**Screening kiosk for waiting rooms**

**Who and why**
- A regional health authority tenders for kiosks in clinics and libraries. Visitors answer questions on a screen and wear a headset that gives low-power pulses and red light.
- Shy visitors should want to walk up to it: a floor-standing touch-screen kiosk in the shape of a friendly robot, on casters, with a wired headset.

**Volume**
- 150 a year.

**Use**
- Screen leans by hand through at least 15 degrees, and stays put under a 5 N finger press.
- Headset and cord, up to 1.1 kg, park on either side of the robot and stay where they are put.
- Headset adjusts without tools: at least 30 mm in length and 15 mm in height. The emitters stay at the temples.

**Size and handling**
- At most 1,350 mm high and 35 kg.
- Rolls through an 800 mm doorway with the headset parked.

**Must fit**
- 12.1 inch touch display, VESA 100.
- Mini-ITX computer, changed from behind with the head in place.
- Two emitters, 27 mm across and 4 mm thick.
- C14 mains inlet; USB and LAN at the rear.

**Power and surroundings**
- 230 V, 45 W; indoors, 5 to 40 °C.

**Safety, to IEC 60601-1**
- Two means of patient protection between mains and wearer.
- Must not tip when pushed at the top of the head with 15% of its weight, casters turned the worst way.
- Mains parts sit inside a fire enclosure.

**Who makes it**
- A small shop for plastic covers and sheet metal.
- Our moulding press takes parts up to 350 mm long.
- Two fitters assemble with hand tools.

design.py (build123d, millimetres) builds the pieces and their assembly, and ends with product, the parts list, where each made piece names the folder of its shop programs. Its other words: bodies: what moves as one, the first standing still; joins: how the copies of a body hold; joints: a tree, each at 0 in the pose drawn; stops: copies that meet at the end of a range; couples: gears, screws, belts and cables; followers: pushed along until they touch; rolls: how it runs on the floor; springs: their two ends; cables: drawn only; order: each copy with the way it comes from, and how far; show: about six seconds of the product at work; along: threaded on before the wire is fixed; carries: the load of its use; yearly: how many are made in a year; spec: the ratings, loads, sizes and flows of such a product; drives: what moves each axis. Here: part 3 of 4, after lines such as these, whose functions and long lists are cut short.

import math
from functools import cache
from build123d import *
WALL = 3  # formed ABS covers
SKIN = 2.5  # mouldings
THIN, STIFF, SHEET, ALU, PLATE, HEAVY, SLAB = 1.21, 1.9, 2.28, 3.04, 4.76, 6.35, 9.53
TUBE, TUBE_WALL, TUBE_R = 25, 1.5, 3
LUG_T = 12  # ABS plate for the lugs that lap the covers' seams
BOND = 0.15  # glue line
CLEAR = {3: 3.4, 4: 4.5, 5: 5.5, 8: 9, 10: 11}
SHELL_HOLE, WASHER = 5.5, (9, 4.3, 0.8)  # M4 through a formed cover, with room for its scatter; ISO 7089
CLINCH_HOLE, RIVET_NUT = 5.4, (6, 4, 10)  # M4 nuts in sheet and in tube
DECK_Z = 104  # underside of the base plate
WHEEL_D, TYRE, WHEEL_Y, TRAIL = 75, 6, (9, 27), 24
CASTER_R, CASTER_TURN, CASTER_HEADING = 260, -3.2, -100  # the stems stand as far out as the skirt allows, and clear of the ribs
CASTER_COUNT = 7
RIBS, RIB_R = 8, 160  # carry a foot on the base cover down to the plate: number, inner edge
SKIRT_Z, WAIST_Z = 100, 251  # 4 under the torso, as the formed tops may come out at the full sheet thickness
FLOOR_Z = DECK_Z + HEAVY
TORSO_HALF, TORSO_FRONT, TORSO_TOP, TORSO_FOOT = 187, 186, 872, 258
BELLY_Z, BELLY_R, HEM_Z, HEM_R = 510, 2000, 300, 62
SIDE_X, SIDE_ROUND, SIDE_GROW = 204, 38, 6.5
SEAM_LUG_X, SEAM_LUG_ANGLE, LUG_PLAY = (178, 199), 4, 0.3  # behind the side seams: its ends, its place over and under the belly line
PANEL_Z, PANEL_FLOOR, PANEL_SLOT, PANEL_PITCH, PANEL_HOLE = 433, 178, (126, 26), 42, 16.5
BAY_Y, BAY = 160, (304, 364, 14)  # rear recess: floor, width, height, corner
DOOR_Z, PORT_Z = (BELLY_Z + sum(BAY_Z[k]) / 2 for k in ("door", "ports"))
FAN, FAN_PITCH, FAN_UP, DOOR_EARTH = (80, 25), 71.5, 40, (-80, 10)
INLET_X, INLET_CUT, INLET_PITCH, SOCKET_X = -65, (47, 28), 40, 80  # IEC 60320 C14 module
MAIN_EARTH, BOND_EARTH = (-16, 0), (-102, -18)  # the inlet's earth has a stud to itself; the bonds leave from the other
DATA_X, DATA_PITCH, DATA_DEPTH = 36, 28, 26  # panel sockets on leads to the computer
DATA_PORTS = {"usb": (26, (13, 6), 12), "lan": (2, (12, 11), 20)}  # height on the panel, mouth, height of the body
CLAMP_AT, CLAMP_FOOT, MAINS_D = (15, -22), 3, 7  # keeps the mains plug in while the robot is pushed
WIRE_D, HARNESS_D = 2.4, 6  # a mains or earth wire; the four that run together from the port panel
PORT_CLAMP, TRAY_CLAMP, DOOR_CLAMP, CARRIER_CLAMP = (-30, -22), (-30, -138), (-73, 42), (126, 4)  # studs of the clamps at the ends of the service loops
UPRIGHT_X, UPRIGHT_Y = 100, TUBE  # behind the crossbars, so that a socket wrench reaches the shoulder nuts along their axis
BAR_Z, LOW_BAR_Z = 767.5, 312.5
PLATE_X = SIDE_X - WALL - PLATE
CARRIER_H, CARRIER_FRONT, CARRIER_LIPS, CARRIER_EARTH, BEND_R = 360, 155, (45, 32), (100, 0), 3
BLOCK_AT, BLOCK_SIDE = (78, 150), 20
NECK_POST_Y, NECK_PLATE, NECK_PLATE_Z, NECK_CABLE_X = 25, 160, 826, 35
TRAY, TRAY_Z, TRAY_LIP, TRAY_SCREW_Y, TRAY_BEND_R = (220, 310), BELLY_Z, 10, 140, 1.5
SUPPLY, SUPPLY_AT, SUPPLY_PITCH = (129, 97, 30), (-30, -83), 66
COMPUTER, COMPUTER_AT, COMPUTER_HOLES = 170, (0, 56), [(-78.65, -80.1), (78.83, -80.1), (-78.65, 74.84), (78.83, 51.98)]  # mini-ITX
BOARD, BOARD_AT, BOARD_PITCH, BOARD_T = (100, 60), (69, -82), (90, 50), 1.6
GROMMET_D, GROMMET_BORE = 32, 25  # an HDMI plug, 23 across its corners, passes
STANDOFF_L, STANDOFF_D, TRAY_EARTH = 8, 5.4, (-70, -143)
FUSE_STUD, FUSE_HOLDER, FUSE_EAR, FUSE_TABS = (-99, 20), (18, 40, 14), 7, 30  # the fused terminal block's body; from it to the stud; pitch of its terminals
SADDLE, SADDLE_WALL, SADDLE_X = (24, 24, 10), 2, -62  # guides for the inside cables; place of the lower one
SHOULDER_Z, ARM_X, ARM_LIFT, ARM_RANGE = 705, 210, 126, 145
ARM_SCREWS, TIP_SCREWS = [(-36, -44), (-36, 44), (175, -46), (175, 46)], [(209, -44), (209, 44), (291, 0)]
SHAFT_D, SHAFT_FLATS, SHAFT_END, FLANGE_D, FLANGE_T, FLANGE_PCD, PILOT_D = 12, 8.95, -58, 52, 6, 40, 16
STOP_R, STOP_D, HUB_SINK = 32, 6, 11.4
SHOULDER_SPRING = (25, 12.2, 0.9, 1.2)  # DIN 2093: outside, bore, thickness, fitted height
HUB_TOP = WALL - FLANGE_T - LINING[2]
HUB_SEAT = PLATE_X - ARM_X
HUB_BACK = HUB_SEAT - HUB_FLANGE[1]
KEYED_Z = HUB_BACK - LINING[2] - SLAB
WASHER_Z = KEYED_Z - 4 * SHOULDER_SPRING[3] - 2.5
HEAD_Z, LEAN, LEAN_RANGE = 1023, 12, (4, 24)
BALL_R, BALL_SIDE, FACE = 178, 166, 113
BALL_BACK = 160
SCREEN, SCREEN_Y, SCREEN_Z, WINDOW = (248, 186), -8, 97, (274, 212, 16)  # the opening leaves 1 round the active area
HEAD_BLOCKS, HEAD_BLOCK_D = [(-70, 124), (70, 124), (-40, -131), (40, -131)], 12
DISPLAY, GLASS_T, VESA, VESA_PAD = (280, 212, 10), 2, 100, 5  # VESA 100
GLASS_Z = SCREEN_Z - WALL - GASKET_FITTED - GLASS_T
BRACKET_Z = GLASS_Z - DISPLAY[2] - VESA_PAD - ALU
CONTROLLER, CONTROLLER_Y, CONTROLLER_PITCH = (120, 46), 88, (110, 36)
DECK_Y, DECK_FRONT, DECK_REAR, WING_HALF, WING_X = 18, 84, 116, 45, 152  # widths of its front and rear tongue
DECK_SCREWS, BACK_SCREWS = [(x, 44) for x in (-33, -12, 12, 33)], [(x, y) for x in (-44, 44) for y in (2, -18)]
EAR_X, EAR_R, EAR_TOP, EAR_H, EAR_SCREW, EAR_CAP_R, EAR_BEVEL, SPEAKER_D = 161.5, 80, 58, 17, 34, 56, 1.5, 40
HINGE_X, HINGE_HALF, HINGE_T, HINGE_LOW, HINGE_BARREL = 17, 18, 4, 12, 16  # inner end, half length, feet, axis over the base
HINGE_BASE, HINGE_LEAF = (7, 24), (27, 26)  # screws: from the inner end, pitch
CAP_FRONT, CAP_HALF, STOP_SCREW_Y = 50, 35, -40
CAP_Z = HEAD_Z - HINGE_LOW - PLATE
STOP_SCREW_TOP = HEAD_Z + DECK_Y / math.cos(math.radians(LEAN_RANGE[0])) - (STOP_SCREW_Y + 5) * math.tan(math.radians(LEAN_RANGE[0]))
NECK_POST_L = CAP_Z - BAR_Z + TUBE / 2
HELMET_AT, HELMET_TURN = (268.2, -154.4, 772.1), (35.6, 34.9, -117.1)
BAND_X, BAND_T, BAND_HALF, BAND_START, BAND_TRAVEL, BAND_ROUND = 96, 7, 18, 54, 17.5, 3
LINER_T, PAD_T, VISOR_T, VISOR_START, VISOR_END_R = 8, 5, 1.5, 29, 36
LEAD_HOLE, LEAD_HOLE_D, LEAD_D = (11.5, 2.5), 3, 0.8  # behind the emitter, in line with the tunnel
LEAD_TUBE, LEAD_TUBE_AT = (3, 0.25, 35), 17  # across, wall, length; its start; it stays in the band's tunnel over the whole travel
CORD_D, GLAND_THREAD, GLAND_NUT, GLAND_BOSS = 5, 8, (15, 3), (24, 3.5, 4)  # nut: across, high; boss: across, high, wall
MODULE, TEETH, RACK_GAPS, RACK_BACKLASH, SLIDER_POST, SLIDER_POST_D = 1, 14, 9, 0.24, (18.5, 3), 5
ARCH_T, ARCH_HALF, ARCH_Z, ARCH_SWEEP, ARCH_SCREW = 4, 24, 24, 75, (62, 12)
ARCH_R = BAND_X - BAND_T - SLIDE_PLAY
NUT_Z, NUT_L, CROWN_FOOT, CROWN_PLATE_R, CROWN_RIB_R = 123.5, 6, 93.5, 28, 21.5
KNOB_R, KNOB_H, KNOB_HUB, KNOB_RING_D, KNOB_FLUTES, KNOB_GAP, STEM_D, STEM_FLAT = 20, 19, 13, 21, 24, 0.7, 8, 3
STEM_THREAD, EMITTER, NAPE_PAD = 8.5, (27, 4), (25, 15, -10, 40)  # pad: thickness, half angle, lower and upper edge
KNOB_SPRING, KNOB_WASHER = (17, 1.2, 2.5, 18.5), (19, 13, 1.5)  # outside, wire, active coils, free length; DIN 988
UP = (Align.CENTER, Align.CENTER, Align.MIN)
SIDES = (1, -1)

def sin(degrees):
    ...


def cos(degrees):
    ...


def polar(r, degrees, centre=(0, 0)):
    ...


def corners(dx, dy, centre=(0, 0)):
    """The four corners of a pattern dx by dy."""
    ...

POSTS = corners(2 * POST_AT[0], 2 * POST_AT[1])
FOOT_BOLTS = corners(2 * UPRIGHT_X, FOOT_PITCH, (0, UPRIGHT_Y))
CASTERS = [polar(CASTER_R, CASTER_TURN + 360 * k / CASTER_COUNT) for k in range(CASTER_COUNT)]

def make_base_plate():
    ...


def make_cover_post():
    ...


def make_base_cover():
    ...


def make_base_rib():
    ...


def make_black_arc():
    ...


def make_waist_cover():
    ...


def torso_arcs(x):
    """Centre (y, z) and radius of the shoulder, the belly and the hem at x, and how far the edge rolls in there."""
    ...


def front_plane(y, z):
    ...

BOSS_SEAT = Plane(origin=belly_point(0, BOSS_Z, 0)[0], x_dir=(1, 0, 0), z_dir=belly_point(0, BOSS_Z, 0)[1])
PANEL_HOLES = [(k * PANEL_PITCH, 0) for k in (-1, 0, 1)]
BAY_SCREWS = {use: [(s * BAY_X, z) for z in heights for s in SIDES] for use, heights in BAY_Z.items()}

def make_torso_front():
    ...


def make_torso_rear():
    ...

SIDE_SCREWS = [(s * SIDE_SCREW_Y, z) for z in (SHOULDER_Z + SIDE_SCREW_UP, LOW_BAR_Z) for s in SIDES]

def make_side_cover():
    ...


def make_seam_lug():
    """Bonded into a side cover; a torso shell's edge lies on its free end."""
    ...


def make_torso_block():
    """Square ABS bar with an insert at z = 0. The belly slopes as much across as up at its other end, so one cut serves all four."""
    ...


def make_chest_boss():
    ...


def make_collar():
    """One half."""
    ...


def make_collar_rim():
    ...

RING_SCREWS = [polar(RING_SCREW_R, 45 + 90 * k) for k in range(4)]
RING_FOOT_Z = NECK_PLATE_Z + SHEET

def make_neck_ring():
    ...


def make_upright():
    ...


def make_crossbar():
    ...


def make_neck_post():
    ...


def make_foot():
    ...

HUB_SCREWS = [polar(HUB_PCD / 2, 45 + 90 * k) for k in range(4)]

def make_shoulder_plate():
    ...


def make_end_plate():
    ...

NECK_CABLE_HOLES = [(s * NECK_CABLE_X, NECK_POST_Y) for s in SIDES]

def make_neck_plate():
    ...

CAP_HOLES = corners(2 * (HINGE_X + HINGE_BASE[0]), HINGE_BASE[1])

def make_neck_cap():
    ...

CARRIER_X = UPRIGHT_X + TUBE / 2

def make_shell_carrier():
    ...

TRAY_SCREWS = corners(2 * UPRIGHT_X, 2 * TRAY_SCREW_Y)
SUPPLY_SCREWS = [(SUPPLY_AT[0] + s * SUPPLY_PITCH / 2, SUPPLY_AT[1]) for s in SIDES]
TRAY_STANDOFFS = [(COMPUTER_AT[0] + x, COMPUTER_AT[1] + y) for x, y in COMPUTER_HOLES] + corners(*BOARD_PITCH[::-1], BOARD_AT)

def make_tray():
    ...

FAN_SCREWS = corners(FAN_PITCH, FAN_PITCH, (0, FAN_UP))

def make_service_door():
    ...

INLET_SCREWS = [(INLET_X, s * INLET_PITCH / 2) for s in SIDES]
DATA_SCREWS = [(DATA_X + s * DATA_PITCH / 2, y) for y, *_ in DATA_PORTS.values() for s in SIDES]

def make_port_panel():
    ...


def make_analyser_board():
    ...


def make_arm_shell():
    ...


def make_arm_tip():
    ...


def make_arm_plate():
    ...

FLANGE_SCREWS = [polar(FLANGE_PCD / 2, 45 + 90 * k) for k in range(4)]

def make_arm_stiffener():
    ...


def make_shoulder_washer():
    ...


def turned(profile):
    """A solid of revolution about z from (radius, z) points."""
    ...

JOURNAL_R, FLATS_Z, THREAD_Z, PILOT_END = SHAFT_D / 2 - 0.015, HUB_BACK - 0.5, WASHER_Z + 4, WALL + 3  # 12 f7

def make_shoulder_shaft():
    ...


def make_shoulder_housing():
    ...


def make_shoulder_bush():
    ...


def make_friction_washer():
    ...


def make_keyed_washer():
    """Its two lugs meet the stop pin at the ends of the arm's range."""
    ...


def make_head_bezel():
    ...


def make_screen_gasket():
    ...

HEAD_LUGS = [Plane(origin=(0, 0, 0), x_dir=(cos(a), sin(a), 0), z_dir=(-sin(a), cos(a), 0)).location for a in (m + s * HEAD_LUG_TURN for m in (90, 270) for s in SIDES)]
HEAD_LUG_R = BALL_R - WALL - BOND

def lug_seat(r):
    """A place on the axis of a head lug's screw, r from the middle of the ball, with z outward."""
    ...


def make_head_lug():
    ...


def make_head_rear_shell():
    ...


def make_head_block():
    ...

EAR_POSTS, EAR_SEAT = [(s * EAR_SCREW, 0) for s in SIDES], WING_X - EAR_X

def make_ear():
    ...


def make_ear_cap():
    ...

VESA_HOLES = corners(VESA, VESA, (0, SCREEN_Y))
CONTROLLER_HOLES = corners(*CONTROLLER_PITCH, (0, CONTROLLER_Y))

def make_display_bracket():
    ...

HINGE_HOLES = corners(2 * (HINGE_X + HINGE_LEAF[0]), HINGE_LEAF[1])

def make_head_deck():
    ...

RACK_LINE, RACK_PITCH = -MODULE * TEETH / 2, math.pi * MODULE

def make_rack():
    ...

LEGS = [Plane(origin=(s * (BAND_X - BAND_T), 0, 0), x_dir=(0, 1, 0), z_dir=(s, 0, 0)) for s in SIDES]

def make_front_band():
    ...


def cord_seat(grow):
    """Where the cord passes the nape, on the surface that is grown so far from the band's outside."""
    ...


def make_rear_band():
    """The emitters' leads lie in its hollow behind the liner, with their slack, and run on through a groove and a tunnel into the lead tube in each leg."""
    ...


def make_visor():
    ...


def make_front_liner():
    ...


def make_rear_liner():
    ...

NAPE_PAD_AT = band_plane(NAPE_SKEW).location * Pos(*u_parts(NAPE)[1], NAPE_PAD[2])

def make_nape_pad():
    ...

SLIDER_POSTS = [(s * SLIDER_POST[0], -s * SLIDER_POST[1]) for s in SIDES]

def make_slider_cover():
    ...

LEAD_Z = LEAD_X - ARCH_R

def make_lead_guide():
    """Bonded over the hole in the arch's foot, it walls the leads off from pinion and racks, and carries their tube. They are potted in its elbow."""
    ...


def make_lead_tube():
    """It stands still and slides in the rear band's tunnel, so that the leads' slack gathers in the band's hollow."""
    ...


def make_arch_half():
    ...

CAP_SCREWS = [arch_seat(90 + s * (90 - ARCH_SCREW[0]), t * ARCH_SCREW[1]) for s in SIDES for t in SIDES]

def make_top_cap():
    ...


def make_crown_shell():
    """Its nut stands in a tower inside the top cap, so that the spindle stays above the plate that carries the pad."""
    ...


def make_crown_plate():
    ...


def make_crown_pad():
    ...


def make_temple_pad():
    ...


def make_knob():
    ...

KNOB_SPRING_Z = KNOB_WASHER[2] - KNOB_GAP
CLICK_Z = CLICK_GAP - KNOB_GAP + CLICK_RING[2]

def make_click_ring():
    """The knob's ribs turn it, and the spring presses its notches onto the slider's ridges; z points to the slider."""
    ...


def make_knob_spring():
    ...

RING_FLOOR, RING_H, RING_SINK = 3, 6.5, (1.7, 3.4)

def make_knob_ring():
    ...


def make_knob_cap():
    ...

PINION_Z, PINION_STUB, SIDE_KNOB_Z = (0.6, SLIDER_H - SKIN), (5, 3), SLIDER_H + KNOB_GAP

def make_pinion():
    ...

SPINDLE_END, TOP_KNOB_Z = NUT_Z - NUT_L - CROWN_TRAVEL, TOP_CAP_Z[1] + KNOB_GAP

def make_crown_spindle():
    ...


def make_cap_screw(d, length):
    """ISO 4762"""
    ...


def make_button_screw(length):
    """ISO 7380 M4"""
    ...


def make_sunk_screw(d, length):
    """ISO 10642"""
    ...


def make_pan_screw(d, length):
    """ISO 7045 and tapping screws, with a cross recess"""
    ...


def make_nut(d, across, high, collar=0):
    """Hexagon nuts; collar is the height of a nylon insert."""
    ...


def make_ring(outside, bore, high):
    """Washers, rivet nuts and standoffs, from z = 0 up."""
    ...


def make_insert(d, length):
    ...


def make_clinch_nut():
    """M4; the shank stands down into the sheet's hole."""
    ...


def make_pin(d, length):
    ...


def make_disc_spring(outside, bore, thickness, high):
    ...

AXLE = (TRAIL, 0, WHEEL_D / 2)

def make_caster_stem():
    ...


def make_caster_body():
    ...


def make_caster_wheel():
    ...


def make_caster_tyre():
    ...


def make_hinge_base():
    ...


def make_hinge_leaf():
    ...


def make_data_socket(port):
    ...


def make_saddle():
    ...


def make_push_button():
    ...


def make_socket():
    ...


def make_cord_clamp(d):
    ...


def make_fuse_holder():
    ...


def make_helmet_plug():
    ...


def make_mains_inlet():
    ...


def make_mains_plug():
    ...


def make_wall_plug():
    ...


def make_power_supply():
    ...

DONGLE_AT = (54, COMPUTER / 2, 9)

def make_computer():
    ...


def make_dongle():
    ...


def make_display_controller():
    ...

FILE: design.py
def make_fan():
    side, depth = FAN
    with BuildPart() as fan:
        with BuildSketch():
            RectangleRounded(side, side, 5)
            Circle(side / 2 - 2, mode=Mode.SUBTRACT)
            Circle(16)
            with Locations(*corners(FAN_PITCH, FAN_PITCH)):
                Circle(CLEAR[4] / 2, mode=Mode.SUBTRACT)
        extrude(amount=depth)
        with Locations((0, 0, depth - 1.5)):
            for turn in (45, 135):
                Box(side, 4, 3, rotation=(0, 0, turn))
        with Locations((0, 0, 11)):
            with PolarLocations(25, 7):
                Box(22, 18, 1, rotation=(40, 0, 0))
    return fan.part


def make_grommet(hole, bore, grip):
    r, flange = hole / 2, 0.6 * hole
    return turned([(bore / 2, -2), (flange, -2), (flange, 0), (r, 0), (r, grip), (flange, grip), (flange, grip + 2), (bore / 2, grip + 2)])


def make_cord_grip():
    """Cable gland M12 x 1.5; its cap squeezes the seal onto the cord."""
    seal = CORD_D / 2 - 0.1
    with BuildPart() as gland:
        add(turned([(3.25, -GLAND_THREAD), (6, -GLAND_THREAD), (6, 5.5), (8.35, 5.5), (8.35, 16), (6, 22), (3.25, 22), (3.25, 19), (seal, 18), (seal, 10), (3.25, 9)]))
        add(make_nut(12, GLAND_NUT[0], 3.5))
    return gland.part


def make_display():
    with BuildPart() as display:
        with BuildSketch(Plane.XY.offset(VESA_PAD)):
            RectangleRounded(*DISPLAY[:2], 6)
        extrude(amount=DISPLAY[2])
        with Locations(*corners(VESA, VESA)):
            Cylinder(6, VESA_PAD, align=UP)
            Cylinder(2, 8, align=UP, mode=Mode.SUBTRACT)
    return display.part


def make_touch_glass():
    with BuildPart() as glass:
        Box(SCREEN[0] + 22, SCREEN[1] + 20, GLASS_T, align=UP)
    return glass.part


def make_speaker():
    r = SPEAKER_D / 2
    with BuildPart() as speaker:
        add(turned([(0, -14), (11, -14), (11, -7), (r - 2, -2), (r, -2), (r, 0), (r - 3, 0), (6, -4), (0, -3)]))
        with Locations((0, 10, -14)):
            Box(7, 6, 5, align=(Align.CENTER, Align.MIN, Align.MIN))  # socket for a keyed two-pin plug
    return speaker.part


def make_emitter():
    with BuildPart() as emitter:
        Cylinder(EMITTER[0] / 2, EMITTER[1], align=UP)
        fillet(emitter.edges().sort_by(Axis.Z)[-1], 1.5)
    return emitter.part


# ---------------------------------------------------------------- places


def facing(at, way, x_dir=None):
    """A place whose z points along way."""
    return Plane(origin=at, x_dir=x_dir, z_dir=way).location


def on(frame, points, z=0, flip=False):
    """Places at these points of a frame, at height z; flipped, their z points the other way."""
    return [frame * Pos(x, y, z) * (FLIP if flip else Location()) for x, y in points]


FLIP, HERE = Rot(180, 0, 0), Location()
CASTER_AT = [Pos(at) * Rot(0, 0, CASTER_HEADING + 180 * (Vector(at).dot(Vector(polar(1, CASTER_HEADING))) > 0)) for at in CASTERS]  # each trails inward
CASTER_NUMBERS = range(1, CASTER_COUNT + 1)
FLANK = [facing((s * SIDE_X, 0, 0), (s, 0, 0), (0, s, 0)) for s in SIDES]
HUB = [facing((s * ARM_X, 0, SHOULDER_Z), (s, 0, 0), (0, s, 0)) for s in SIDES]
ARM_WAY = Vector(0, -sin(ARM_LIFT), -cos(ARM_LIFT))
ARM = [facing((s * ARM_X, 0, SHOULDER_Z), (s, 0, 0), ARM_WAY) for s in SIDES]
BLOCKS = [front_plane(CARRIER_FRONT, BELLY_Z).location * Pos(at) * Rot(0, 0, turn) for at, turn in zip(corners(2 * BLOCK_AT[0], 2 * BLOCK_AT[1]), (180, 270, 90, 0))]
BELLY_AXIS = torso_arcs(TORSO_HALF)[1][0][0]
SEAM_LUGS = [Pos(0, 0, BELLY_Z) * Rot(0, 0, turn) * face * Pos(0, -BELLY_AXIS) * Rot(s * SEAM_LUG_ANGLE, 0, 0) * Pos(0, BELLY_AXIS, -LUG_T / 2) for turn in (0, 180) for face in (HERE, FLIP) for s in SIDES]
SADDLES = [facing((s * NECK_CABLE_X, TUBE / 2, BAR_Z), (0, 1, 0), (1, 0, 0)) for s in SIDES] + [Pos(SADDLE_X, 0, LOW_BAR_Z + TUBE / 2)]
PANEL = front_plane(PANEL_FLOOR, PANEL_Z).location
TRAY_AT, BAY_AT, DOOR_AT, PORT_AT = (facing((0, y, z), (0, 1, 0), (-1, 0, 0)) for y, z in ((UPRIGHT_Y + TUBE / 2, TRAY_Z), (BAY_Y, BELLY_Z), (BAY_Y, DOOR_Z), (BAY_Y, PORT_Z)))
PORT_FACE = PORT_AT * Pos(0, 0, STIFF)
MAINBOARD, ANALYSER = (TRAY_AT * Pos(*at, STANDOFF_L) * Rot(0, 0, turn) for at, turn in ((COMPUTER_AT, 0), (BOARD_AT, -90)))
CARRIER = [facing((s * CARRIER_X, 0, BELLY_Z), (s, 0, 0), (0, 1, 0)) for s in SIDES]
# Each earth stud: the face on which its terminals lie, and the thickness of the sheet under it.
EARTH = [(PORT_AT * Pos(MAIN_EARTH) * FLIP, STIFF), (TRAY_AT * Pos(*TRAY_EARTH, THIN), THIN), (DOOR_AT * Pos(DOOR_EARTH) * FLIP, THIN), (CARRIER[0] * Pos(*CARRIER_EARTH, STIFF), STIFF),
         (PORT_AT * Pos(BOND_EARTH) * FLIP, STIFF)]
# The same for the studs of the harness's two clamps, of the two on the door's earth wire, and of the fuse holder.
STUDS = [(PORT_AT * Pos(PORT_CLAMP) * Rot(0, 180, 0), STIFF), (TRAY_AT * Pos(*TRAY_CLAMP, THIN), THIN),
         (CARRIER[0] * Pos(*CARRIER_CLAMP, STIFF), STIFF), (DOOR_AT * Pos(DOOR_CLAMP) * FLIP * Rot(0, 0, -90), THIN), (TRAY_AT * Pos(*FUSE_STUD, THIN), THIN)]
HARNESS_CLAMPS, WIRE_CLAMPS, FUSE = [seat for seat, _ in STUDS[:2]], [seat for seat, _ in STUDS[2:4]], STUDS[4][0]
WALL_PLUG = facing((-190, 420, 9), (0, 1, 0), (0, 0, 1))
HEAD = Pos(0, 0, HEAD_Z) * Rot(90 - LEAN, 0, 0)
DECK = HEAD * Pos(0, DECK_Y, 0) * Rot(-90, 0, 0)
HINGE_BASES = [facing((s * HINGE_X, 0, HEAD_Z), (s, 0, 0), (0, s, 0)) for s in SIDES]
HINGE_LEAVES = [HEAD * facing((s * HINGE_X, 0, 0), (s, 0, 0), (0, 0, s)) for s in SIDES]
EAR = [HEAD * facing((s * EAR_X, 0, 0), (s, 0, 0), (0, 0, 1)) for s in SIDES]
CLINCHED = (on(BAY_AT, sum(BAY_SCREWS.values(), []), -WALL - STIFF, True) + on(HERE, RING_SCREWS, NECK_PLATE_Z, True) + on(HEAD, DECK_SCREWS, BRACKET_Z + ALU)
            + on(HEAD, BACK_SCREWS, WALL + ALU - BALL_BACK) + [p for e in EAR for p in on(e, EAR_POSTS, EAR_SEAT - ALU, True)])
POST_TOPS, SIDE_SEATS, REAR_SEATS = on(HERE, POSTS, WAIST_Z + WALL), [p for f in FLANK for p in on(f, SIDE_SCREWS)], on(BAY_AT, BAY_SCREWS["shell"])
RING_SEATS, ON_WASHER = on(HERE, RING_SCREWS, RING_FOOT_Z + WALL), Pos(0, 0, WASHER[2])
HEAD_SEATS = on(HEAD, BACK_SCREWS, -BALL_BACK, True) + [HEAD * lug * lug_seat(math.sqrt(BALL_R**2 - (SHELL_HOLE / 2) ** 2)) for lug in HEAD_LUGS[:2]]
LUG_INSERTS = [HEAD * lug * lug_seat(HEAD_LUG_R - 0.1) for lug in HEAD_LUGS[:2]]
HELMET = Pos(HELMET_AT) * Rot(*HELMET_TURN)
TURNED = [HELMET, HELMET * Rot(0, 0, 180)]
TEMPLE = [t * Plane.YZ.offset(ARCH_R).location for t in TURNED]
GUIDE_AT = [t * Rot(0, 0, turn) * Pos(0, LEAD_HOLE[1]) for t, turn in zip(TEMPLE, (0, 180))]
RACKS = [t * leg.location for t in TURNED[::-1] for leg in LEGS]
KNOB = [t * Pos(0, 0, SIDE_KNOB_Z) for t in TEMPLE] + [HELMET * Pos(0, 0, TOP_KNOB_Z)]
GLAND = HELMET * cord_seat(GLAND_BOSS[1]).location


def stack(frame, spring, z):
    """Four disc springs in series, from z up."""
    return [frame * Pos(0, 0, z + (k + k % 2) * spring[3]) * (FLIP if k % 2 else HERE) for k in range(4)]


if __name__ == "__main__":
    m3x6, m4x8, m4x10, m4x12, m4x16, m4x35 = make_pan_screw(3, 6), *(make_button_screw(n) for n in (8, 10, 12, 16, 35))
    washer, clinch_nut, rivet_nut, fan_nut = make_ring(*WASHER), make_clinch_nut(), make_ring(*RIVET_NUT), make_nut(4, 7, 3.2, 1.8)
    stem, caster_body, wheel, tyre, caster_nut = make_caster_stem(), make_caster_body(), make_caster_wheel(), make_caster_tyre(), make_nut(10, 16, 8.4, 3)
    post, foot, upright, crossbar, foot_bolt = make_cover_post(), make_foot(), make_upright(), make_crossbar(), make_cap_screw(8, 16)

    shoulder_plate, end_plate, carrier, side_cover = make_shoulder_plate(), make_end_plate(), make_shell_carrier(), make_side_cover()
    housing, bush, dowel, hub_screw, shoulder_washer = make_shoulder_housing(), make_shoulder_bush(), make_pin(STOP_D, 14), make_sunk_screw(5, 12), make_shoulder_washer()
    shaft, lining, keyed, shoulder_spring = make_shoulder_shaft(), make_friction_washer(), make_keyed_washer(), make_disc_spring(*SHOULDER_SPRING)
    brake_washer, brake_nut, m5x8 = make_ring(24, 13, 2.5), make_nut(12, 18, 10.8, 3.6), make_cap_screw(5, 8)
    arm_shell, arm_tip, arm_plate, stiffener, arm_screw = make_arm_shell(), make_arm_tip(), make_arm_plate(), make_arm_stiffener(), make_pan_screw(4.2, 13)
    torso_block, head_block, insert, socket, panel_nut = make_torso_block(), make_head_block(), make_insert(4, 8), make_socket(), make_nut(16, 24, 8)
    standoff, m3x10, m3_nut = make_ring(STANDOFF_D, 3, STANDOFF_L), make_pan_screw(3, 10), make_nut(3, 5.5, 2.4)
    rib, seam_lug, head_lug, saddle, collar, collar_rim = make_base_rib(), make_seam_lug(), make_head_lug(), make_saddle(), make_collar(), make_collar_rim()
    hinge_base, hinge_leaf = make_hinge_base(), make_hinge_leaf()
    ear, ear_cap, speaker = make_ear(), make_ear_cap(), make_speaker()
    arch, slider, pinion, slider_screw, arch_screw = make_arch_half(), make_slider_cover(), make_pinion(), make_pan_screw(2.2, 8), make_pan_screw(2.9, 9.5)
    knob, knob_ring, knob_screw, knob_spring = make_knob(), make_knob_ring(), make_sunk_screw(3, 10), make_knob_spring()
    rack, temple_pad, emitter = make_rack(), make_temple_pad(), make_emitter()
    earth_stud, earth_lug, earth_nut, neck_grommet = make_pin(4, 12), make_ring(9, 4.3, 1.6), make_nut(4, 7, 3.2), make_grommet(GROMMET_D, GROMMET_BORE, SHEET)
    clamp_stud, harness_clamp, wire_clamp = make_pin(3, 10), make_cord_clamp(HARNESS_D), make_cord_clamp(WIRE_D)
    click_ring, knob_cap, lead_guide, lead_tube = make_click_ring(), make_knob_cap(), make_lead_guide(), make_lead_tube()
    assembly = Compound(children=[
        Pos(0, 0, DECK_Z) * make_base_plate(),  # Base plate-1
        *[c * stem for c in CASTER_AT],  # Caster stem
        *[c * caster_body for c in CASTER_AT],  # Caster body
        *[c * Pos(AXLE) * Rot(90, 0, 0) * wheel for c in CASTER_AT],  # Caster wheel
        *[c * Pos(AXLE) * Rot(90, 0, 0) * Pos(0, 0, s * sum(WHEEL_Y) / 2) * tyre for c in CASTER_AT for s in SIDES],  # Caster tyre
        *[p * caster_nut for p in on(HERE, CASTERS, FLOOR_Z)],  # Caster nut
        *[p * post for p in on(HERE, POSTS, FLOOR_Z)],  # Cover post
        *[p * m4x16 for p in on(HERE, POSTS, DECK_Z, True) + [top * ON_WASHER for top in POST_TOPS]],  # Post screw
        *[p * washer for p in POST_TOPS + SIDE_SEATS + REAR_SEATS + RING_SEATS + HEAD_SEATS],  # Cover washer
        HERE * make_base_cover(),  # Base cover-1
        *[Rot(0, 0, 360 * k / RIBS) * Plane.XZ.offset(-WALL / 2).location * rib for k in range(RIBS)],  # Base rib
        HERE * make_black_arc(),  # Black arc-1
        HERE * make_waist_cover(),  # Waist cover-1
        *[Pos(s * UPRIGHT_X, UPRIGHT_Y, FLOOR_Z) * foot for s in SIDES],  # Foot
        *[p * foot_bolt for p in on(HERE, FOOT_BOLTS, DECK_Z, True)],  # Foot bolt
        *[Pos(s * UPRIGHT_X, UPRIGHT_Y, FLOOR_Z + SLAB) * upright for s in SIDES],  # Upright
        *[facing((-PLATE_X, 0, z), (1, 0, 0), (0, 1, 0)) * crossbar for z in (BAR_Z, LOW_BAR_Z)],  # Crossbar
        *[p * saddle for p in SADDLES],  # Cable saddle
        *[h * Pos(0, 0, HUB_SEAT) * shoulder_plate for h in HUB],  # Shoulder plate
        *[f * Pos(0, LOW_BAR_Z, -WALL - PLATE) * end_plate for f in FLANK],  # End plate
        *[c * carrier for c in CARRIER],  # Shell carrier
        *[p * clinch_nut for p in CLINCHED],  # Clinch nut
        *[p * rivet_nut for p in on(TRAY_AT, TRAY_SCREWS, 0, True)],  # Rivet nut
        Pos(0, NECK_POST_Y, CAP_Z - NECK_POST_L) * make_neck_post(),  # Neck post-1
        Pos(0, 0, NECK_PLATE_Z) * make_neck_plate(),  # Neck plate-1
        *[p * neck_grommet for p in on(HERE, NECK_CABLE_HOLES, NECK_PLATE_Z)],  # Neck grommet
        Pos(0, 0, CAP_Z) * make_neck_cap(),  # Neck cap-1
        *[h * housing for h in HUB],  # Shoulder housing
        *[h * Pos(0, 0, HUB_BACK + 0.1) * bush for h in HUB],  # Shoulder bush
        *[h * Pos(0, STOP_R, HUB_SEAT - 14.5) * dowel for h in HUB],  # Stop pin
        *[p * hub_screw for h in HUB for p in on(h, HUB_SCREWS, HUB_SEAT + PLATE - 0.1)],  # Housing screw
        *[f * side_cover for f in FLANK],  # Side cover
        *[p * seam_lug for p in SEAM_LUGS],  # Seam lug
        *[p * ON_WASHER * m4x10 for p in SIDE_SEATS],  # Side screw
        *[f * Pos(0, SHOULDER_Z, 0) * shoulder_washer for f in FLANK],  # Shoulder washer
        *[a * shaft for a in ARM],  # Shoulder shaft
        *[a * Pos(0, 0, z) * lining for a in ARM for z in (HUB_TOP, KEYED_Z + SLAB)],  # Friction washer
        *[p * keyed for p in (ARM[0] * Pos(0, 0, KEYED_Z), ARM[1] * Pos(0, 0, KEYED_Z + SLAB) * FLIP)],  # Keyed washer
        *[p * shoulder_spring for a in ARM for p in stack(a, SHOULDER_SPRING, WASHER_Z + 2.5)],  # Shoulder disc spring
        *[a * Pos(0, 0, WASHER_Z) * brake_washer for a in ARM],  # Brake washer
        *[a * Pos(0, 0, WASHER_Z) * FLIP * brake_nut for a in ARM],  # Brake nut
        *[a * Pos(0, 0, WALL) * stiffener for a in ARM],  # Arm stiffener
        *[p * m5x8 for a in ARM for p in on(a, FLANGE_SCREWS, WALL + ALU)],  # Flange screw
        *[a * arm_plate for a in ARM],  # Arm plate
        *[a * arm_shell for a in ARM],  # Arm shell
        *[a * arm_tip for a in ARM],  # Arm tip
        *[p * arm_screw for a in ARM for p in on(a, ARM_SCREWS + TIP_SCREWS, WALL, True)],  # Arm screw
        HERE * make_torso_front(),  # Torso front-1
        *[b * torso_block for b in BLOCKS],  # Torso block
        *[p * insert for p in [b * FLIP for b in BLOCKS] + on(HEAD, HEAD_BLOCKS, BRACKET_Z + ALU, True) + LUG_INSERTS],  # Block insert
        *[p * m4x10 for p in [b * Pos(0, 0, -STIFF) * FLIP for b in BLOCKS] + on(HEAD, HEAD_BLOCKS, BRACKET_Z, True)],  # Block screw
        BOSS_SEAT.location * Pos(0, 0, BOND) * make_chest_boss(),  # Chest boss-1
        PANEL * Pos(PANEL_HOLES[0]) * make_push_button(),  # Push button-1
        *[p * socket for p in on(PANEL, PANEL_HOLES[1:]) + on(PORT_FACE, [(SOCKET_X, 0)])],  # Socket
        *[p * panel_nut for p in on(PANEL, PANEL_HOLES, -WALL, True) + on(PORT_AT, [(SOCKET_X, 0)], 0, True)],  # Panel nut
        TRAY_AT * make_tray(),  # Tray-1
        *[p * m4x12 for p in on(TRAY_AT, TRAY_SCREWS, THIN)],  # Tray screw
        *[p * standoff for p in on(TRAY_AT, TRAY_STANDOFFS) + on(HEAD, CONTROLLER_HOLES, BRACKET_Z + ALU, True)],  # Standoff
        *[p * m3x6 for p in on(TRAY_AT, TRAY_STANDOFFS, STANDOFF_L + BOARD_T) + on(HEAD, CONTROLLER_HOLES, BRACKET_Z + ALU - STANDOFF_L - BOARD_T, True)],  # Board screw
        TRAY_AT * Pos(*SUPPLY_AT, THIN) * make_power_supply(),  # Power supply-1
        *[p * m3x6 for p in on(TRAY_AT, SUPPLY_SCREWS, 0, True)],  # Supply screw
        MAINBOARD * make_computer(),  # Computer-1
        MAINBOARD * Pos(DONGLE_AT) * make_dongle(),  # Licence dongle-1
        ANALYSER * make_analyser_board(),  # Analyser board-1
        Rot(0, 0, 180) * make_torso_rear(),  # Torso rear-1
        *[p * m4x12 for p in [seat * ON_WASHER for seat in REAR_SEATS] + on(BAY_AT, BAY_SCREWS["ports"], STIFF) + on(BAY_AT, BAY_SCREWS["door"], THIN)],  # Rear screw
        PORT_AT * make_port_panel(),  # Port panel-1
        PORT_FACE * Pos(INLET_X, 0) * make_mains_inlet(),  # Mains inlet-1
        PORT_FACE * Pos(CLAMP_AT) * make_cord_clamp(MAINS_D),  # Cord clamp-1
        PORT_AT * Pos(DATA_X, DATA_PORTS["usb"][0]) * make_data_socket("usb"),  # USB socket-1
        PORT_AT * Pos(DATA_X, DATA_PORTS["lan"][0]) * make_data_socket("lan"),  # LAN socket-1
        *[p * m3x6 for p in on(PORT_FACE, DATA_SCREWS)],  # Port screw
        *[p * m3x10 for p in on(PORT_FACE, [*INLET_SCREWS, CLAMP_AT], 3)],  # Inlet screw
        *[p * m3_nut for p in on(PORT_AT, [*INLET_SCREWS, CLAMP_AT], 0, True)],  # Inlet nut
        *[e * Pos(0, 0, -sheet) * earth_stud for e, sheet in EARTH],  # Earth stud
        *[e * earth_lug for e, _ in EARTH],  # Earth lug
        *[e * Pos(0, 0, 1.6) * earth_nut for e, _ in EARTH],  # Earth nut
        *[seat * Pos(0, 0, -sheet) * clamp_stud for seat, sheet in STUDS],  # Clamp stud
        *[seat * harness_clamp for seat in HARNESS_CLAMPS],  # Harness clamp
        *[seat * wire_clamp for seat in WIRE_CLAMPS],  # Wire clamp
        FUSE * make_fuse_holder(),  # Fuse holder-1
        *[seat * Pos(0, 0, CLAMP_FOOT) * m3_nut for seat, _ in STUDS],  # Clamp nut
        WALL_PLUG * make_wall_plug(),  # Wall plug-1
        PORT_FACE * Pos(INLET_X - 9, 0, 3) * make_mains_plug(),  # Mains plug-1
        PORT_FACE * Pos(SOCKET_X, 0) * make_helmet_plug(),  # Helmet plug-1
        DOOR_AT * make_service_door(),  # Service door-1
        DOOR_AT * Pos(0, FAN_UP) * FLIP * make_fan(),  # Fan-1
        *[p * m4x35 for p in on(DOOR_AT, FAN_SCREWS, THIN)],  # Fan screw
        *[p * fan_nut for p in on(DOOR_AT, FAN_SCREWS, -FAN[1], True)],  # Fan nut
        *[Rot(0, 0, turn) * collar for turn in (0, 180)],  # Collar
        *[Rot(0, 0, turn) * collar_rim for turn in (0, 180)],  # Collar rim
        HERE * make_neck_ring(),  # Neck ring-1
        *[p * ON_WASHER * m4x12 for p in RING_SEATS],  # Ring screw
        *[h * hinge_base for h in HINGE_BASES],  # Hinge base
        *[h * hinge_leaf for h in HINGE_LEAVES],  # Hinge leaf
        *[p * m4x10 for p in on(HERE, CAP_HOLES, CAP_Z + PLATE + HINGE_T)],  # Neck screw
        Pos(0, STOP_SCREW_Y, STOP_SCREW_TOP - 6) * make_cap_screw(6, 35),  # Stop screw-1
        Pos(0, STOP_SCREW_Y, CAP_Z + PLATE) * make_nut(6, 10, 3),  # Stop nut-1
        DECK * make_head_deck(),  # Head deck-1
        *[p * m4x8 for p in on(DECK, HINGE_HOLES, ALU)],  # Hinge screw
        HEAD * make_head_bezel(),  # Head bezel-1
        *[HEAD * lug * Pos(0, 0, -LUG_T / 2) * head_lug for lug in HEAD_LUGS],  # Head lug
        *[p * head_block for p in on(HEAD, HEAD_BLOCKS, BRACKET_Z + ALU)],  # Head block
        HEAD * Pos(0, SCREEN_Y, BRACKET_Z + ALU) * make_display(),  # Display-1
        HEAD * Pos(0, SCREEN_Y, GLASS_Z) * make_touch_glass(),  # Touch glass-1
        HEAD * Pos(0, SCREEN_Y, GLASS_Z + GLASS_T) * make_screen_gasket(),  # Screen gasket-1
        HEAD * Pos(0, 0, BRACKET_Z) * make_display_bracket(),  # Display bracket-1
        *[p * m4x8 for p in on(HEAD, VESA_HOLES, BRACKET_Z, True)],  # Display screw
        HEAD * Pos(0, CONTROLLER_Y, BRACKET_Z + ALU - STANDOFF_L) * Rot(0, 180, 0) * make_display_controller(),  # Display controller-1
        *[p * m4x10 for p in on(HEAD, DECK_SCREWS, BRACKET_Z - ALU, True)],  # Deck screw
        HEAD * make_head_rear_shell(),  # Head rear shell-1
        *[p * ON_WASHER * m4x12 for p in HEAD_SEATS],  # Head screw
        *[e * ear for e in EAR],  # Ear
        *[e * Pos(0, 0, EAR_H - SKIN) * Rot(0, 0, turn) * speaker for e, turn in zip(EAR, (0, 180))],  # Speaker
        *[p * m4x10 for e in EAR for p in on(e, EAR_POSTS, EAR_SEAT + SKIN)],  # Ear screw
        *[e * Pos(0, 0, EAR_H) * ear_cap for e in EAR],  # Ear cap
        *[t * arch for t in TURNED],  # Arch half
        HELMET * make_top_cap(),  # Top cap-1
        *[HELMET * p.location * Pos(0, 0, -ARCH_T) * FLIP * arch_screw for p in CAP_SCREWS],  # Arch screw
        *[t * slider for t in TEMPLE],  # Slider cover
        *[p * slider_screw for t in TEMPLE for p in on(t, SLIDER_POSTS, -ARCH_T, True)],  # Slider screw
        *[t * pinion for t in TEMPLE],  # Pinion
        *[p * rack for p in RACKS],  # Rack
        TURNED[1] * make_front_band(),  # Front band-1
        TURNED[1] * make_visor(),  # Visor-1
        TURNED[1] * make_front_liner(),  # Front liner-1
        HELMET * make_rear_band(),  # Rear band-1
        HELMET * make_rear_liner(),  # Rear liner-1
        HELMET * NAPE_PAD_AT * make_nape_pad(),  # Nape pad-1
        GLAND * make_cord_grip(),  # Cord grip-1
        GLAND * Pos(0, 0, -GLAND_BOSS[2] - GLAND_NUT[1]) * make_nut(12, *GLAND_NUT),  # Gland nut-1
        HELMET * make_crown_shell(),  # Crown shell-1
        HELMET * Pos(0, 0, NUT_Z) * make_insert(6, NUT_L),  # Crown nut-1
        HELMET * make_crown_spindle(),  # Crown spindle-1
        HELMET * Pos(0, 0, SPINDLE_END - 0.8) * make_ring(9, 3.2, 0.8),  # Spindle washer-1
        HELMET * Pos(0, 0, SPINDLE_END - 0.8) * FLIP * m3x6,  # Spindle screw-1
        HELMET * Pos(0, 0, CROWN_FOOT) * make_crown_plate(),  # Crown plate-1
        HELMET * Pos(0, 0, CROWN_FOOT - PAD_T) * make_crown_pad(),  # Crown pad-1
        *[t * Pos(0, 0, -ARCH_T - PAD_T) * temple_pad for t in TEMPLE],  # Temple pad
        *[t * Pos(0, 0, -ARCH_T) * FLIP * emitter for t in TEMPLE],  # Emitter
        *[g * lead_guide for g in GUIDE_AT],  # Lead guide
        *[g * Pos(LEAD_TUBE_AT, 0, LEAD_Z) * Rot(0, 90, 0) * lead_tube for g in GUIDE_AT],  # Lead tube
        *[k * Pos(0, 0, CLICK_Z) * FLIP * click_ring for k in KNOB[:2]],  # Click ring
        KNOB[2] * Pos(0, 0, -KNOB_GAP) * make_ring(*KNOB_WASHER),  # Knob washer-1
        *[k * Pos(0, 0, KNOB_SPRING_Z) * knob_spring for k in KNOB],  # Knob spring
        *[k * knob for k in KNOB],  # Knob
        *[k * Pos(0, 0, KNOB_HUB) * knob_ring for k in KNOB],  # Knob ring
        *[k * Pos(0, 0, KNOB_HUB + RING_FLOOR - 0.04) * knob_screw for k in KNOB],  # Knob screw
        *[k * Pos(0, 0, KNOB_HUB + RING_FLOOR) * knob_cap for k in KNOB],  # Knob cap
    ])


def copies(name, first, last=None):
    """Names of the copies 1 to first, or first to last."""
    return [f"{name}-{k}" for k in (range(first, last + 1) if last else range(1, first + 1))]


def each(number, *names):
    return [f"{name}-{number}" for name in names]


def way(frame, direction=(0, 0, 1)):
    return [round(v, 6) for v in Plane(frame).from_local_coords(direction) - frame.position]


def point(frame, x=0, y=0, z=0):
    return [round(v, 3) for v in (frame * Pos(x, y, z)).position]


def put(names, direction=None, travel=40):
    names = [names] if isinstance(names, str) else names
    return {"put": names, **({"from": list(direction), "travel": travel} if direction else {})}


def group(name, *steps):
    return {"group": name, "steps": list(steps)}


def made(material, finish, *names):
    return {name: {"folder": name.lower().replace(" ", "_"), "material": material, "finish": finish} for name in names}


def bought(what, *names, **words):
    return {name: {"bought": what, **words} for name in names}


def thread(male, d, pitch, a, b):
    return {"male": male, "d": d, "pitch": pitch, "from": list(a), "to": list(b)}


WHITE, SILVER, GREY, DARK, BLACK = "#e3e8ee paint", "#b4b9c0 paint", "#7f848b paint", "#3c3f44 paint", "#101012 plastic"
STEEL, CASTER = "mild steel S235", "twin-wheel swivel caster 75 mm with brake, M10 stem"
TORQUE_HINGE = "torque hinge for displays, 1.5 N m, set by its maker"
ABOVE, BELOW, AHEAD, BEHIND, OUT = (0, 0, 1), (0, 0, -1), (0, -1, 0), (0, 1, 0), [(s, 0, 0) for s in SIDES]
INWARD, FORE, AFT, HEAD_UP = OUT[::-1], way(HEAD), way(HEAD, BELOW), way(HEAD, BEHIND)
CROWN_UP, CROWN_DOWN = way(HELMET), way(HELMET, BELOW)
PANEL_THREAD = [thread(True, 16, 1, (0, 0, 0), (0, 0, -16))]
DATA_THREADS = [thread(False, 3, 0.5, (s * DATA_PITCH / 2, 0, 0), (s * DATA_PITCH / 2, 0, -8)) for s in SIDES]
RACK_RATIO, NEAR_RACKS = RACK_PITCH * TEETH / 360, {"front band": "Rack-2", "rear band": "Rack-3"}
KNOB_TURN, TEMPLES = BAND_TRAVEL / 2 / RACK_RATIO, ("near", "far")
HELMET_OFF = list(ARM_WAY)

PIECES = {
    **made(STEEL, DARK, "Base plate", "Foot", "Upright", "Crossbar", "Shoulder plate", "End plate", "Shell carrier", "Neck post", "Neck plate", "Neck cap"),
    **made("galvanised steel DX51D", "zinc steel", "Tray"),
    **made("steel DC01", WHITE, "Service door", "Port panel"),
    **made("alloy steel 42CrMo4", "blackened steel", "Shoulder shaft", "Keyed washer"),
    **made("phosphor bronze", "bronze", "Shoulder bush"),
    **made("phenolic laminate", "#5a3b22 plastic", "Friction washer"),
    **made("aluminium 6061-T6", "aluminium", "Cover post", "Shoulder housing", "Knob ring"),
    **made("aluminium 5052-H32", "aluminium", "Arm stiffener", "Head deck", "Display bracket"),
    **made("brass C360", "brass", "Pinion", "Crown spindle"),
    **made("spring steel", "blackened steel", "Knob spring"),
    # The covers round the mains parts and round the head's 12 V parts are the fire enclosure.
    **made("ABS V0", WHITE, "Base cover", "Waist cover", "Torso front", "Torso rear"),
    **made("ABS V0", GREY, "Side cover"),
    **made("ABS V0", SILVER, "Collar"),
    **made("ABS V0", DARK, "Neck ring"),
    **made("ABS", WHITE, "Arm shell", "Arm plate"),
    **made("ABS", SILVER, "Collar rim"),
    **made("ABS V0", SILVER, "Head bezel", "Head rear shell", "Ear"),
    **made("ABS", SILVER, "Arm tip"),
    **made("ABS", "#8d9196 plastic", "Shoulder washer"),
    **made("ABS", "#e8e6dc plastic", "Torso block", "Head block", "Base rib", "Seam lug", "Head lug"),
    **made("ABS", BLACK, "Arch half", "Knob"),
    **made("acrylic", BLACK, "Black arc", "Ear cap", "Visor"),
    **made("acrylic", "#eef1f5 plastic", "Chest boss"),
    **made("PA12", "#f0f0ec paint", "Front band", "Rear band", "Top cap"),
    **made("ABS", "#f0f0ec plastic", "Crown shell", "Crown plate", "Rack"),
    **made("PA12", "#8d9196 paint", "Slider cover"),
    **made("foam", "#0c0c0d foam", "Front liner", "Rear liner", "Nape pad", "Crown pad", "Temple pad", "Screen gasket"),
    **made("FR4", "green", "Analyser board"),
    **made("acetal (POM)", "#f0f0ec plastic", "Click ring"),
    **made("PA12", "#f0f0ec plastic", "Lead guide"),
    **made("brass C260", "brass", "Lead tube"),
    **made("aluminium 5052-H32", "aluminium", "Knob cap"),
    **bought(CASTER, "Caster stem", material="steel", finish="zinc steel", grams=45, threads=[thread(True, 10, 1.5, (0, 0, DECK_Z), (0, 0, DECK_Z + 22))]),
    **bought(CASTER, "Caster body", material="PA6", finish="#e6e6e2 plastic", grams=70),
    **bought(CASTER, "Caster wheel", material="PA6", finish="#e6e6e2 plastic", grams=80),
    **bought(CASTER, "Caster tyre", material="polyurethane", finish="#1a1a1c plastic", grams=15),
    **bought(TORQUE_HINGE, "Hinge base", material="steel", finish="zinc steel", grams=38),
    **bought(TORQUE_HINGE, "Hinge leaf", material="zinc", finish="zinc steel", grams=50,
             threads=[thread(False, 4, 0.7, *((s * HINGE_LEAF[1] / 2, y - DECK_Y, HINGE_LEAF[0]) for y in (0, HINGE_T))) for s in SIDES]),
    **bought("ISO7040 M10", "Caster nut"),
    **bought("ISO7040 M12", "Brake nut"),
    **bought("ISO10511 M4", "Fan nut"),
    **bought("ISO7089 M12", "Brake washer"),
    **bought("ISO7089 M4", "Cover washer"),
    **bought("ISO4035 M16x1", "Panel nut"),
    **bought("ISO4035 M6", "Stop nut"),
    **bought("ISO4032 M4", "Earth nut"),
    **bought("ISO4032 M3", "Inlet nut", "Clamp nut"),
    **bought("ISO4762 M8x16", "Foot bolt"),
    **bought("ISO4762 M6x35", "Stop screw"),
    **bought("ISO4762 M5x8", "Flange screw"),
    **bought("ISO10642 M5x12", "Housing screw"),
    **bought("ISO10642 M3x10", "Knob screw"),
    **bought("ISO7380 M4x35", "Fan screw"),
    **bought("ISO7380 M4x16", "Post screw"),
    **bought("ISO7380 M4x12", "Tray screw", "Rear screw", "Ring screw", "Head screw"),
    **bought("ISO7380 M4x10", "Block screw", "Side screw", "Neck screw", "Deck screw", "Ear screw"),
    **bought("ISO7380 M4x8", "Display screw", "Hinge screw"),
    **bought("ISO7045 M3x10", "Inlet screw"),
    **bought("ISO7045 M3x6", "Board screw", "Supply screw", "Port screw", "Spindle screw"),
    **bought("TAPPING 4.2x13", "Arm screw"),
    **bought("TAPPING 2.9x9.5", "Arch screw"),
    **bought("TAPPING 2.2x8", "Slider screw"),
    **bought("ISO2338 6x14", "Stop pin"),
    **bought("hardened support washer DIN 988, 13 x 19 x 1.5", "Knob washer", material="spring steel", finish="blackened steel", grams=1.8),
    **bought("CLINCH M4", "Clinch nut"),
    **bought("blind rivet nut M4, flush head, for a 6 mm hole", "Rivet nut", material="steel", finish="zinc steel", grams=1.2, threads=[thread(False, 4, 0.7, (0, 0, 4), (0, 0, RIVET_NUT[2]))]),
    **bought("INSERT M4x8", "Block insert"),
    **bought("INSERT M6x6", "Crown nut"),
    **bought("self-clinching standoff M3 x 8, heavy 5.4 barrel", "Standoff", material="steel", finish="zinc steel", grams=1, threads=[thread(False, 3, 0.5, (0, 0, STANDOFF_L), (0, 0, 0))]),
    **bought("STUD M4x12", "Earth stud"),
    **bought("STUD M3x10", "Clamp stud"),
    **bought("large washer DIN 9021 M3", "Spindle washer", material="steel", finish="zinc steel", grams=0.4),
    **bought("ring terminals M4 on a toothed washer", "Earth lug", material="copper", finish="tin", grams=0.6),
    **bought("disc spring DIN 2093 B25, 25 x 12.2 x 0.9, free height 1.6", "Shoulder disc spring", material="spring steel", finish="blackened steel", grams=2.6),
    **bought("stainless momentary push button 16 mm, 24 V 1 A", "Push button", material="stainless steel", finish="stainless steel", grams=14, threads=PANEL_THREAD),
    **bought("5-pin DIN panel socket, 16 mm", "Socket", material="PA6", finish="#e9ecf0 plastic", grams=8, threads=PANEL_THREAD),
    **bought("5-pin DIN plug with cord grip", "Helmet plug", material="PVC", finish=BLACK, grams=12),
    **bought("IEC 60320 C14 mains inlet with two-pole switch and a 2 A fuse in each pole, 250 V", "Mains inlet", material="PA6 V0", finish=BLACK, grams=35),
    **bought("IEC 60320 C13 plug of the mains cord, 250 V 10 A", "Mains plug", material="PVC", finish=BLACK, grams=30),
    **bought("earthed wall plug of the mains cord, 250 V 10 A", "Wall plug", material="PVC", finish=BLACK, grams=22),
    **bought("enclosed medical power supply 230 V to 12 V, 100 W, IEC 60601-1 2 x MOPP, with terminal cover", "Power supply", material="aluminium", finish="aluminium", grams=340,
             threads=[thread(False, 3, 0.5, (s * SUPPLY_PITCH / 2, 0, 0), (s * SUPPLY_PITCH / 2, 0, 6)) for s in SIDES]),
    **bought("fanless mini-ITX computer with memory, drive and audio amplifier, 12 V 25 W", "Computer", material="FR4", finish="#1f4a38 plastic", grams=560),
    **bought("USB licence dongle", "Licence dongle", material="ABS", finish="#28509a plastic", grams=6),
    **bought("USB-A panel socket on a lead", "USB socket", material="PVC", finish=BLACK, grams=12, threads=DATA_THREADS),
    **bought("RJ45 panel socket on a lead", "LAN socket", material="PVC", finish=BLACK, grams=18, threads=DATA_THREADS),
    **bought("self-adhesive nylon cable saddle, 20 x 20 window with a sprung gate", "Cable saddle", material="PA6", finish="#e6e6e2 plastic", grams=2),
    **bought("axial fan 80 x 25, 12 V 1.5 W", "Fan", material="PBT", finish=BLACK, grams=75),
    **bought("nylon cord clamp for a 7 mm cord", "Cord clamp", material="PA6", finish=BLACK, grams=1),
    **bought("nylon cord clamp for a 6 mm bundle", "Harness clamp", material="PA6", finish=BLACK, grams=1),
    **bought("nylon cord clamp for a 2.4 mm wire", "Wire clamp", material="PA6", finish=BLACK, grams=0.5),
    **bought("two-way terminal block with a 5 x 20 fuse, T 1.25 A, in the 12 V way", "Fuse holder", material="PA6 V0", finish=BLACK, grams=14),
    **bought("rubber grommet for a 32 mm hole, bore 25", "Neck grommet", material="rubber", finish="black rubber", grams=4),

    **bought("cable gland M12 x 1.5 with strain relief, for cords of 3 to 6.5 mm", "Cord grip", material="PA6", finish=BLACK, grams=4, threads=[thread(True, 12, 1.5, (0, 0, 0), (0, 0, -GLAND_THREAD))]),
    **bought("lock nut M12 x 1.5 for cable glands", "Gland nut", material="brass", finish="nickel", grams=2, threads=[thread(False, 12, 1.5, (0, 0, 0), (0, 0, GLAND_NUT[1]))]),
    **bought("12.1 inch 4:3 touch display 1024 x 768, 12 V 9 W, VESA 100", "Display", material="steel", finish="zinc steel", grams=620,
             threads=[thread(False, 4, 0.7, (x, y, 0), (x, y, 8)) for x, y in corners(VESA, VESA)]),
    **bought("12.1 inch 4:3 touch display 1024 x 768, 12 V 9 W, VESA 100", "Touch glass", material="glass", finish="#cfe2f8 plastic", grams=260),
    **bought("display and touch controller, HDMI and USB, 12 V 2 W", "Display controller", material="FR4", finish="#1f4a38 plastic", grams=55),
    **bought("loudspeaker 40 mm, 4 ohm 3 W, with two-pin socket", "Speaker", material="steel", finish=BLACK, grams=28),
    **bought("headset emitter 27 mm: 128 ohm coil and red LED, 5 V 0.2 W", "Emitter", material="ABS", finish="#30181a plastic", grams=7),
}
for name, pitch, span in (("Shoulder shaft", 1.75, (SHAFT_END, THREAD_Z)), ("Crown spindle", 1, (SPINDLE_END, NUT_Z - 2))):
    PIECES[name]["threads"] = [thread(True, 12 if pitch > 1 else 6, pitch, (0, 0, span[0]), (0, 0, span[1]))]


def arm_body(k):
    return [*each(k, "Shoulder shaft", "Keyed washer", "Brake washer", "Brake nut", "Arm stiffener", "Arm plate", "Arm shell", "Arm tip"),
            *copies("Shoulder disc spring", 4 * k - 3, 4 * k), *copies("Flange screw", 4 * k - 3, 4 * k), *copies("Arm screw", 7 * k - 6, 7 * k)]


def knob_set(k):
    return each(k, "Knob spring", "Knob", "Knob ring", "Knob screw", "Knob cap")


BODIES = {
    "body": ["Base plate-1"],
    **{f"caster {k}": [f"Caster body-{k}"] for k in CASTER_NUMBERS},
    **{f"wheel {k}": [f"Caster wheel-{k}", *copies("Caster tyre", 2 * k - 1, 2 * k)] for k in CASTER_NUMBERS},
    "left arm": arm_body(1),
    "right arm": arm_body(2),
    "head": [*each(1, "Head deck", "Head bezel", "Head rear shell", "Display", "Touch glass", "Screen gasket", "Display bracket", "Display controller"),
             *(c for name in ("Hinge leaf", "Ear", "Speaker", "Ear cap") for c in copies(name, 2)),
             *(c for name in ("Hinge screw", "Head block", "Head lug", "Display screw", "Deck screw", "Ear screw") for c in copies(name, 4)),
             *copies("Head screw", 6), *copies("Block insert", 5, 10), *copies("Block screw", 5, 8), *copies("Standoff", 9, 12), *copies("Board screw", 9, 12),
             *copies("Clinch nut", 17, 28), *copies("Cover washer", 21, 26)],
    "helmet": ["Top cap-1", *(c for name in ("Arch half", "Slider cover", "Temple pad", "Emitter", "Lead guide", "Lead tube") for c in copies(name, 2)), *copies("Arch screw", 4), *copies("Slider screw", 4)],
    "front band": each(1, "Front band", "Visor", "Front liner") + copies("Rack", 2),
    "rear band": each(1, "Rear band", "Rear liner", "Nape pad", "Cord grip", "Gland nut") + copies("Rack", 3, 4),
    "near knob": ["Pinion-1", *knob_set(1)],
    "far knob": ["Pinion-2", *knob_set(2)],
    "near click": ["Click ring-1"],
    "far click": ["Click ring-2"],
    "top knob": [*each(1, "Crown spindle", "Spindle washer", "Spindle screw", "Knob washer"), *knob_set(3)],
    "crown": each(1, "Crown shell", "Crown nut", "Crown plate", "Crown pad"),
}


def carrier_nuts(k):
    return copies("Clinch nut", 12)[2 - k::2]


def joined(how, one, *others):
    return [[other, one, how] for other in others]


# The screws of the feet, the shoulders, the neck, the knobs and the spindle have a nylon locking patch.
JOINS = [
    # The frame is MIG welded.
    *(j for k in (1, 2) for j in joined("weld", f"Upright-{k}", f"Foot-{k}", "Crossbar-1", "Crossbar-2", f"Shell carrier-{k}")),
    *joined("weld", "Crossbar-1", *copies("Shoulder plate", 2), "Neck post-1"),
    *joined("weld", "Crossbar-2", *copies("End plate", 2)),
    *joined("weld", "Neck post-1", "Neck plate-1", "Neck cap-1"),
    *joined("glue", "Base cover-1", "Black arc-1", *copies("Base rib", RIBS)),
    # The blocks are screwed to the carriers and to the bracket first; the shells are bonded to them in place.
    *joined("glue", "Torso front-1", *copies("Torso block", 4), "Chest boss-1"),
    *joined("glue", "Head bezel-1", *copies("Head block", 4), *copies("Head lug", 2)),
    *joined("glue", "Head rear shell-1", *copies("Head lug", 3, 4)),
    *joined("glue", "Touch glass-1", "Screen gasket-1"),
    *joined("glue", "Collar rim-1", "Torso front-1", "Collar-1"),
    *joined("glue", "Collar rim-2", "Torso rear-1", "Collar-2"),
    *joined("glue", "Crossbar-1", *copies("Cable saddle", 2)), ["Cable saddle-3", "Crossbar-2", "glue"],
    *joined("glue", "Front band-1", "Visor-1", "Front liner-1", *copies("Rack", 2)),
    *joined("glue", "Rear band-1", *copies("Rack", 3, 4)),
    *joined("glue", "Rear liner-1", "Rear band-1", "Nape pad-1"),
    *joined("glue", "Crown plate-1", "Crown shell-1", "Crown pad-1"),
    *(j for k in (1, 2) for j in [
        *joined("press", f"Shoulder housing-{k}", f"Shoulder bush-{k}", f"Stop pin-{k}"),
        *joined("glue", f"Shoulder housing-{k}", *copies("Friction washer", 2 * k - 1, 2 * k)),
        *joined("glue", f"Side cover-{k}", f"Shoulder washer-{k}", *copies("Seam lug", 4 * k - 3, 4 * k)),
        *joined("glue", f"Arm stiffener-{k}", f"Arm plate-{k}"),
        *joined("glue", f"Ear-{k}", f"Speaker-{k}", f"Ear cap-{k}"),
        *joined("glue", f"Arch half-{k}", f"Temple pad-{k}", f"Emitter-{k}", f"Lead guide-{k}"),
        *joined("glue", f"Lead guide-{k}", f"Lead tube-{k}")]),
    *([f"Knob cap-{k}", f"Knob ring-{k}", "glue"] for k in (1, 2, 3)),
    # The knurled brass inserts are melted in
    *([f"Block insert-{k + 1}", block, "press"] for k, block in enumerate(copies("Torso block", 4) + copies("Head block", 4) + copies("Head lug", 2))),
    *joined("press", "Crown shell-1", "Crown nut-1"),
    # Nuts, studs and standoffs clinch themselves: the sheet flows into an undercut in their shanks
    *joined("press", "Tray-1", *copies("Standoff", 8), "Earth stud-2", "Clamp stud-2", "Clamp stud-5"),
    *joined("press", "Neck plate-1", *copies("Clinch nut", 13, 16)),
    *joined("press", "Display bracket-1", *copies("Standoff", 9, 12), *copies("Clinch nut", 17, 20)),
    *joined("press", "Head deck-1", *copies("Clinch nut", 21, 28)),
    *(j for k in (1, 2) for j in joined("press", f"Shell carrier-{k}", *carrier_nuts(k))),
    *joined("press", "Port panel-1", "Earth stud-1", "Earth stud-5", "Clamp stud-1"),
    *joined("press", "Service door-1", "Earth stud-3", "Clamp stud-4"),
    *joined("press", "Shell carrier-1", "Earth stud-4", "Clamp stud-3"),
    # A rivet nut is upset to a bulge behind the tube's wall
    *(j for k in (1, 2) for j in joined("crimp", f"Upright-{k}", *copies("Rivet nut", 4)[k - 1::2])),
    # Rubber grommets are squeezed through their holes and hold by their lips
    *joined("press", "Neck plate-1", *copies("Neck grommet", 2)),
    # Plugs are held by the springs of their contacts, and pull out by hand
    ["Licence dongle-1", "Computer-1", "press"], ["Mains plug-1", "Mains inlet-1", "press"], ["Helmet plug-1", "Socket-3", "press"],
]


def joint(name, kind, on_body, moves, frame, direction=ABOVE, **words):
    return {"name": name, "type": kind, "on": on_body, "moves": moves, "at": point(frame), "axis": way(frame, direction), **words}
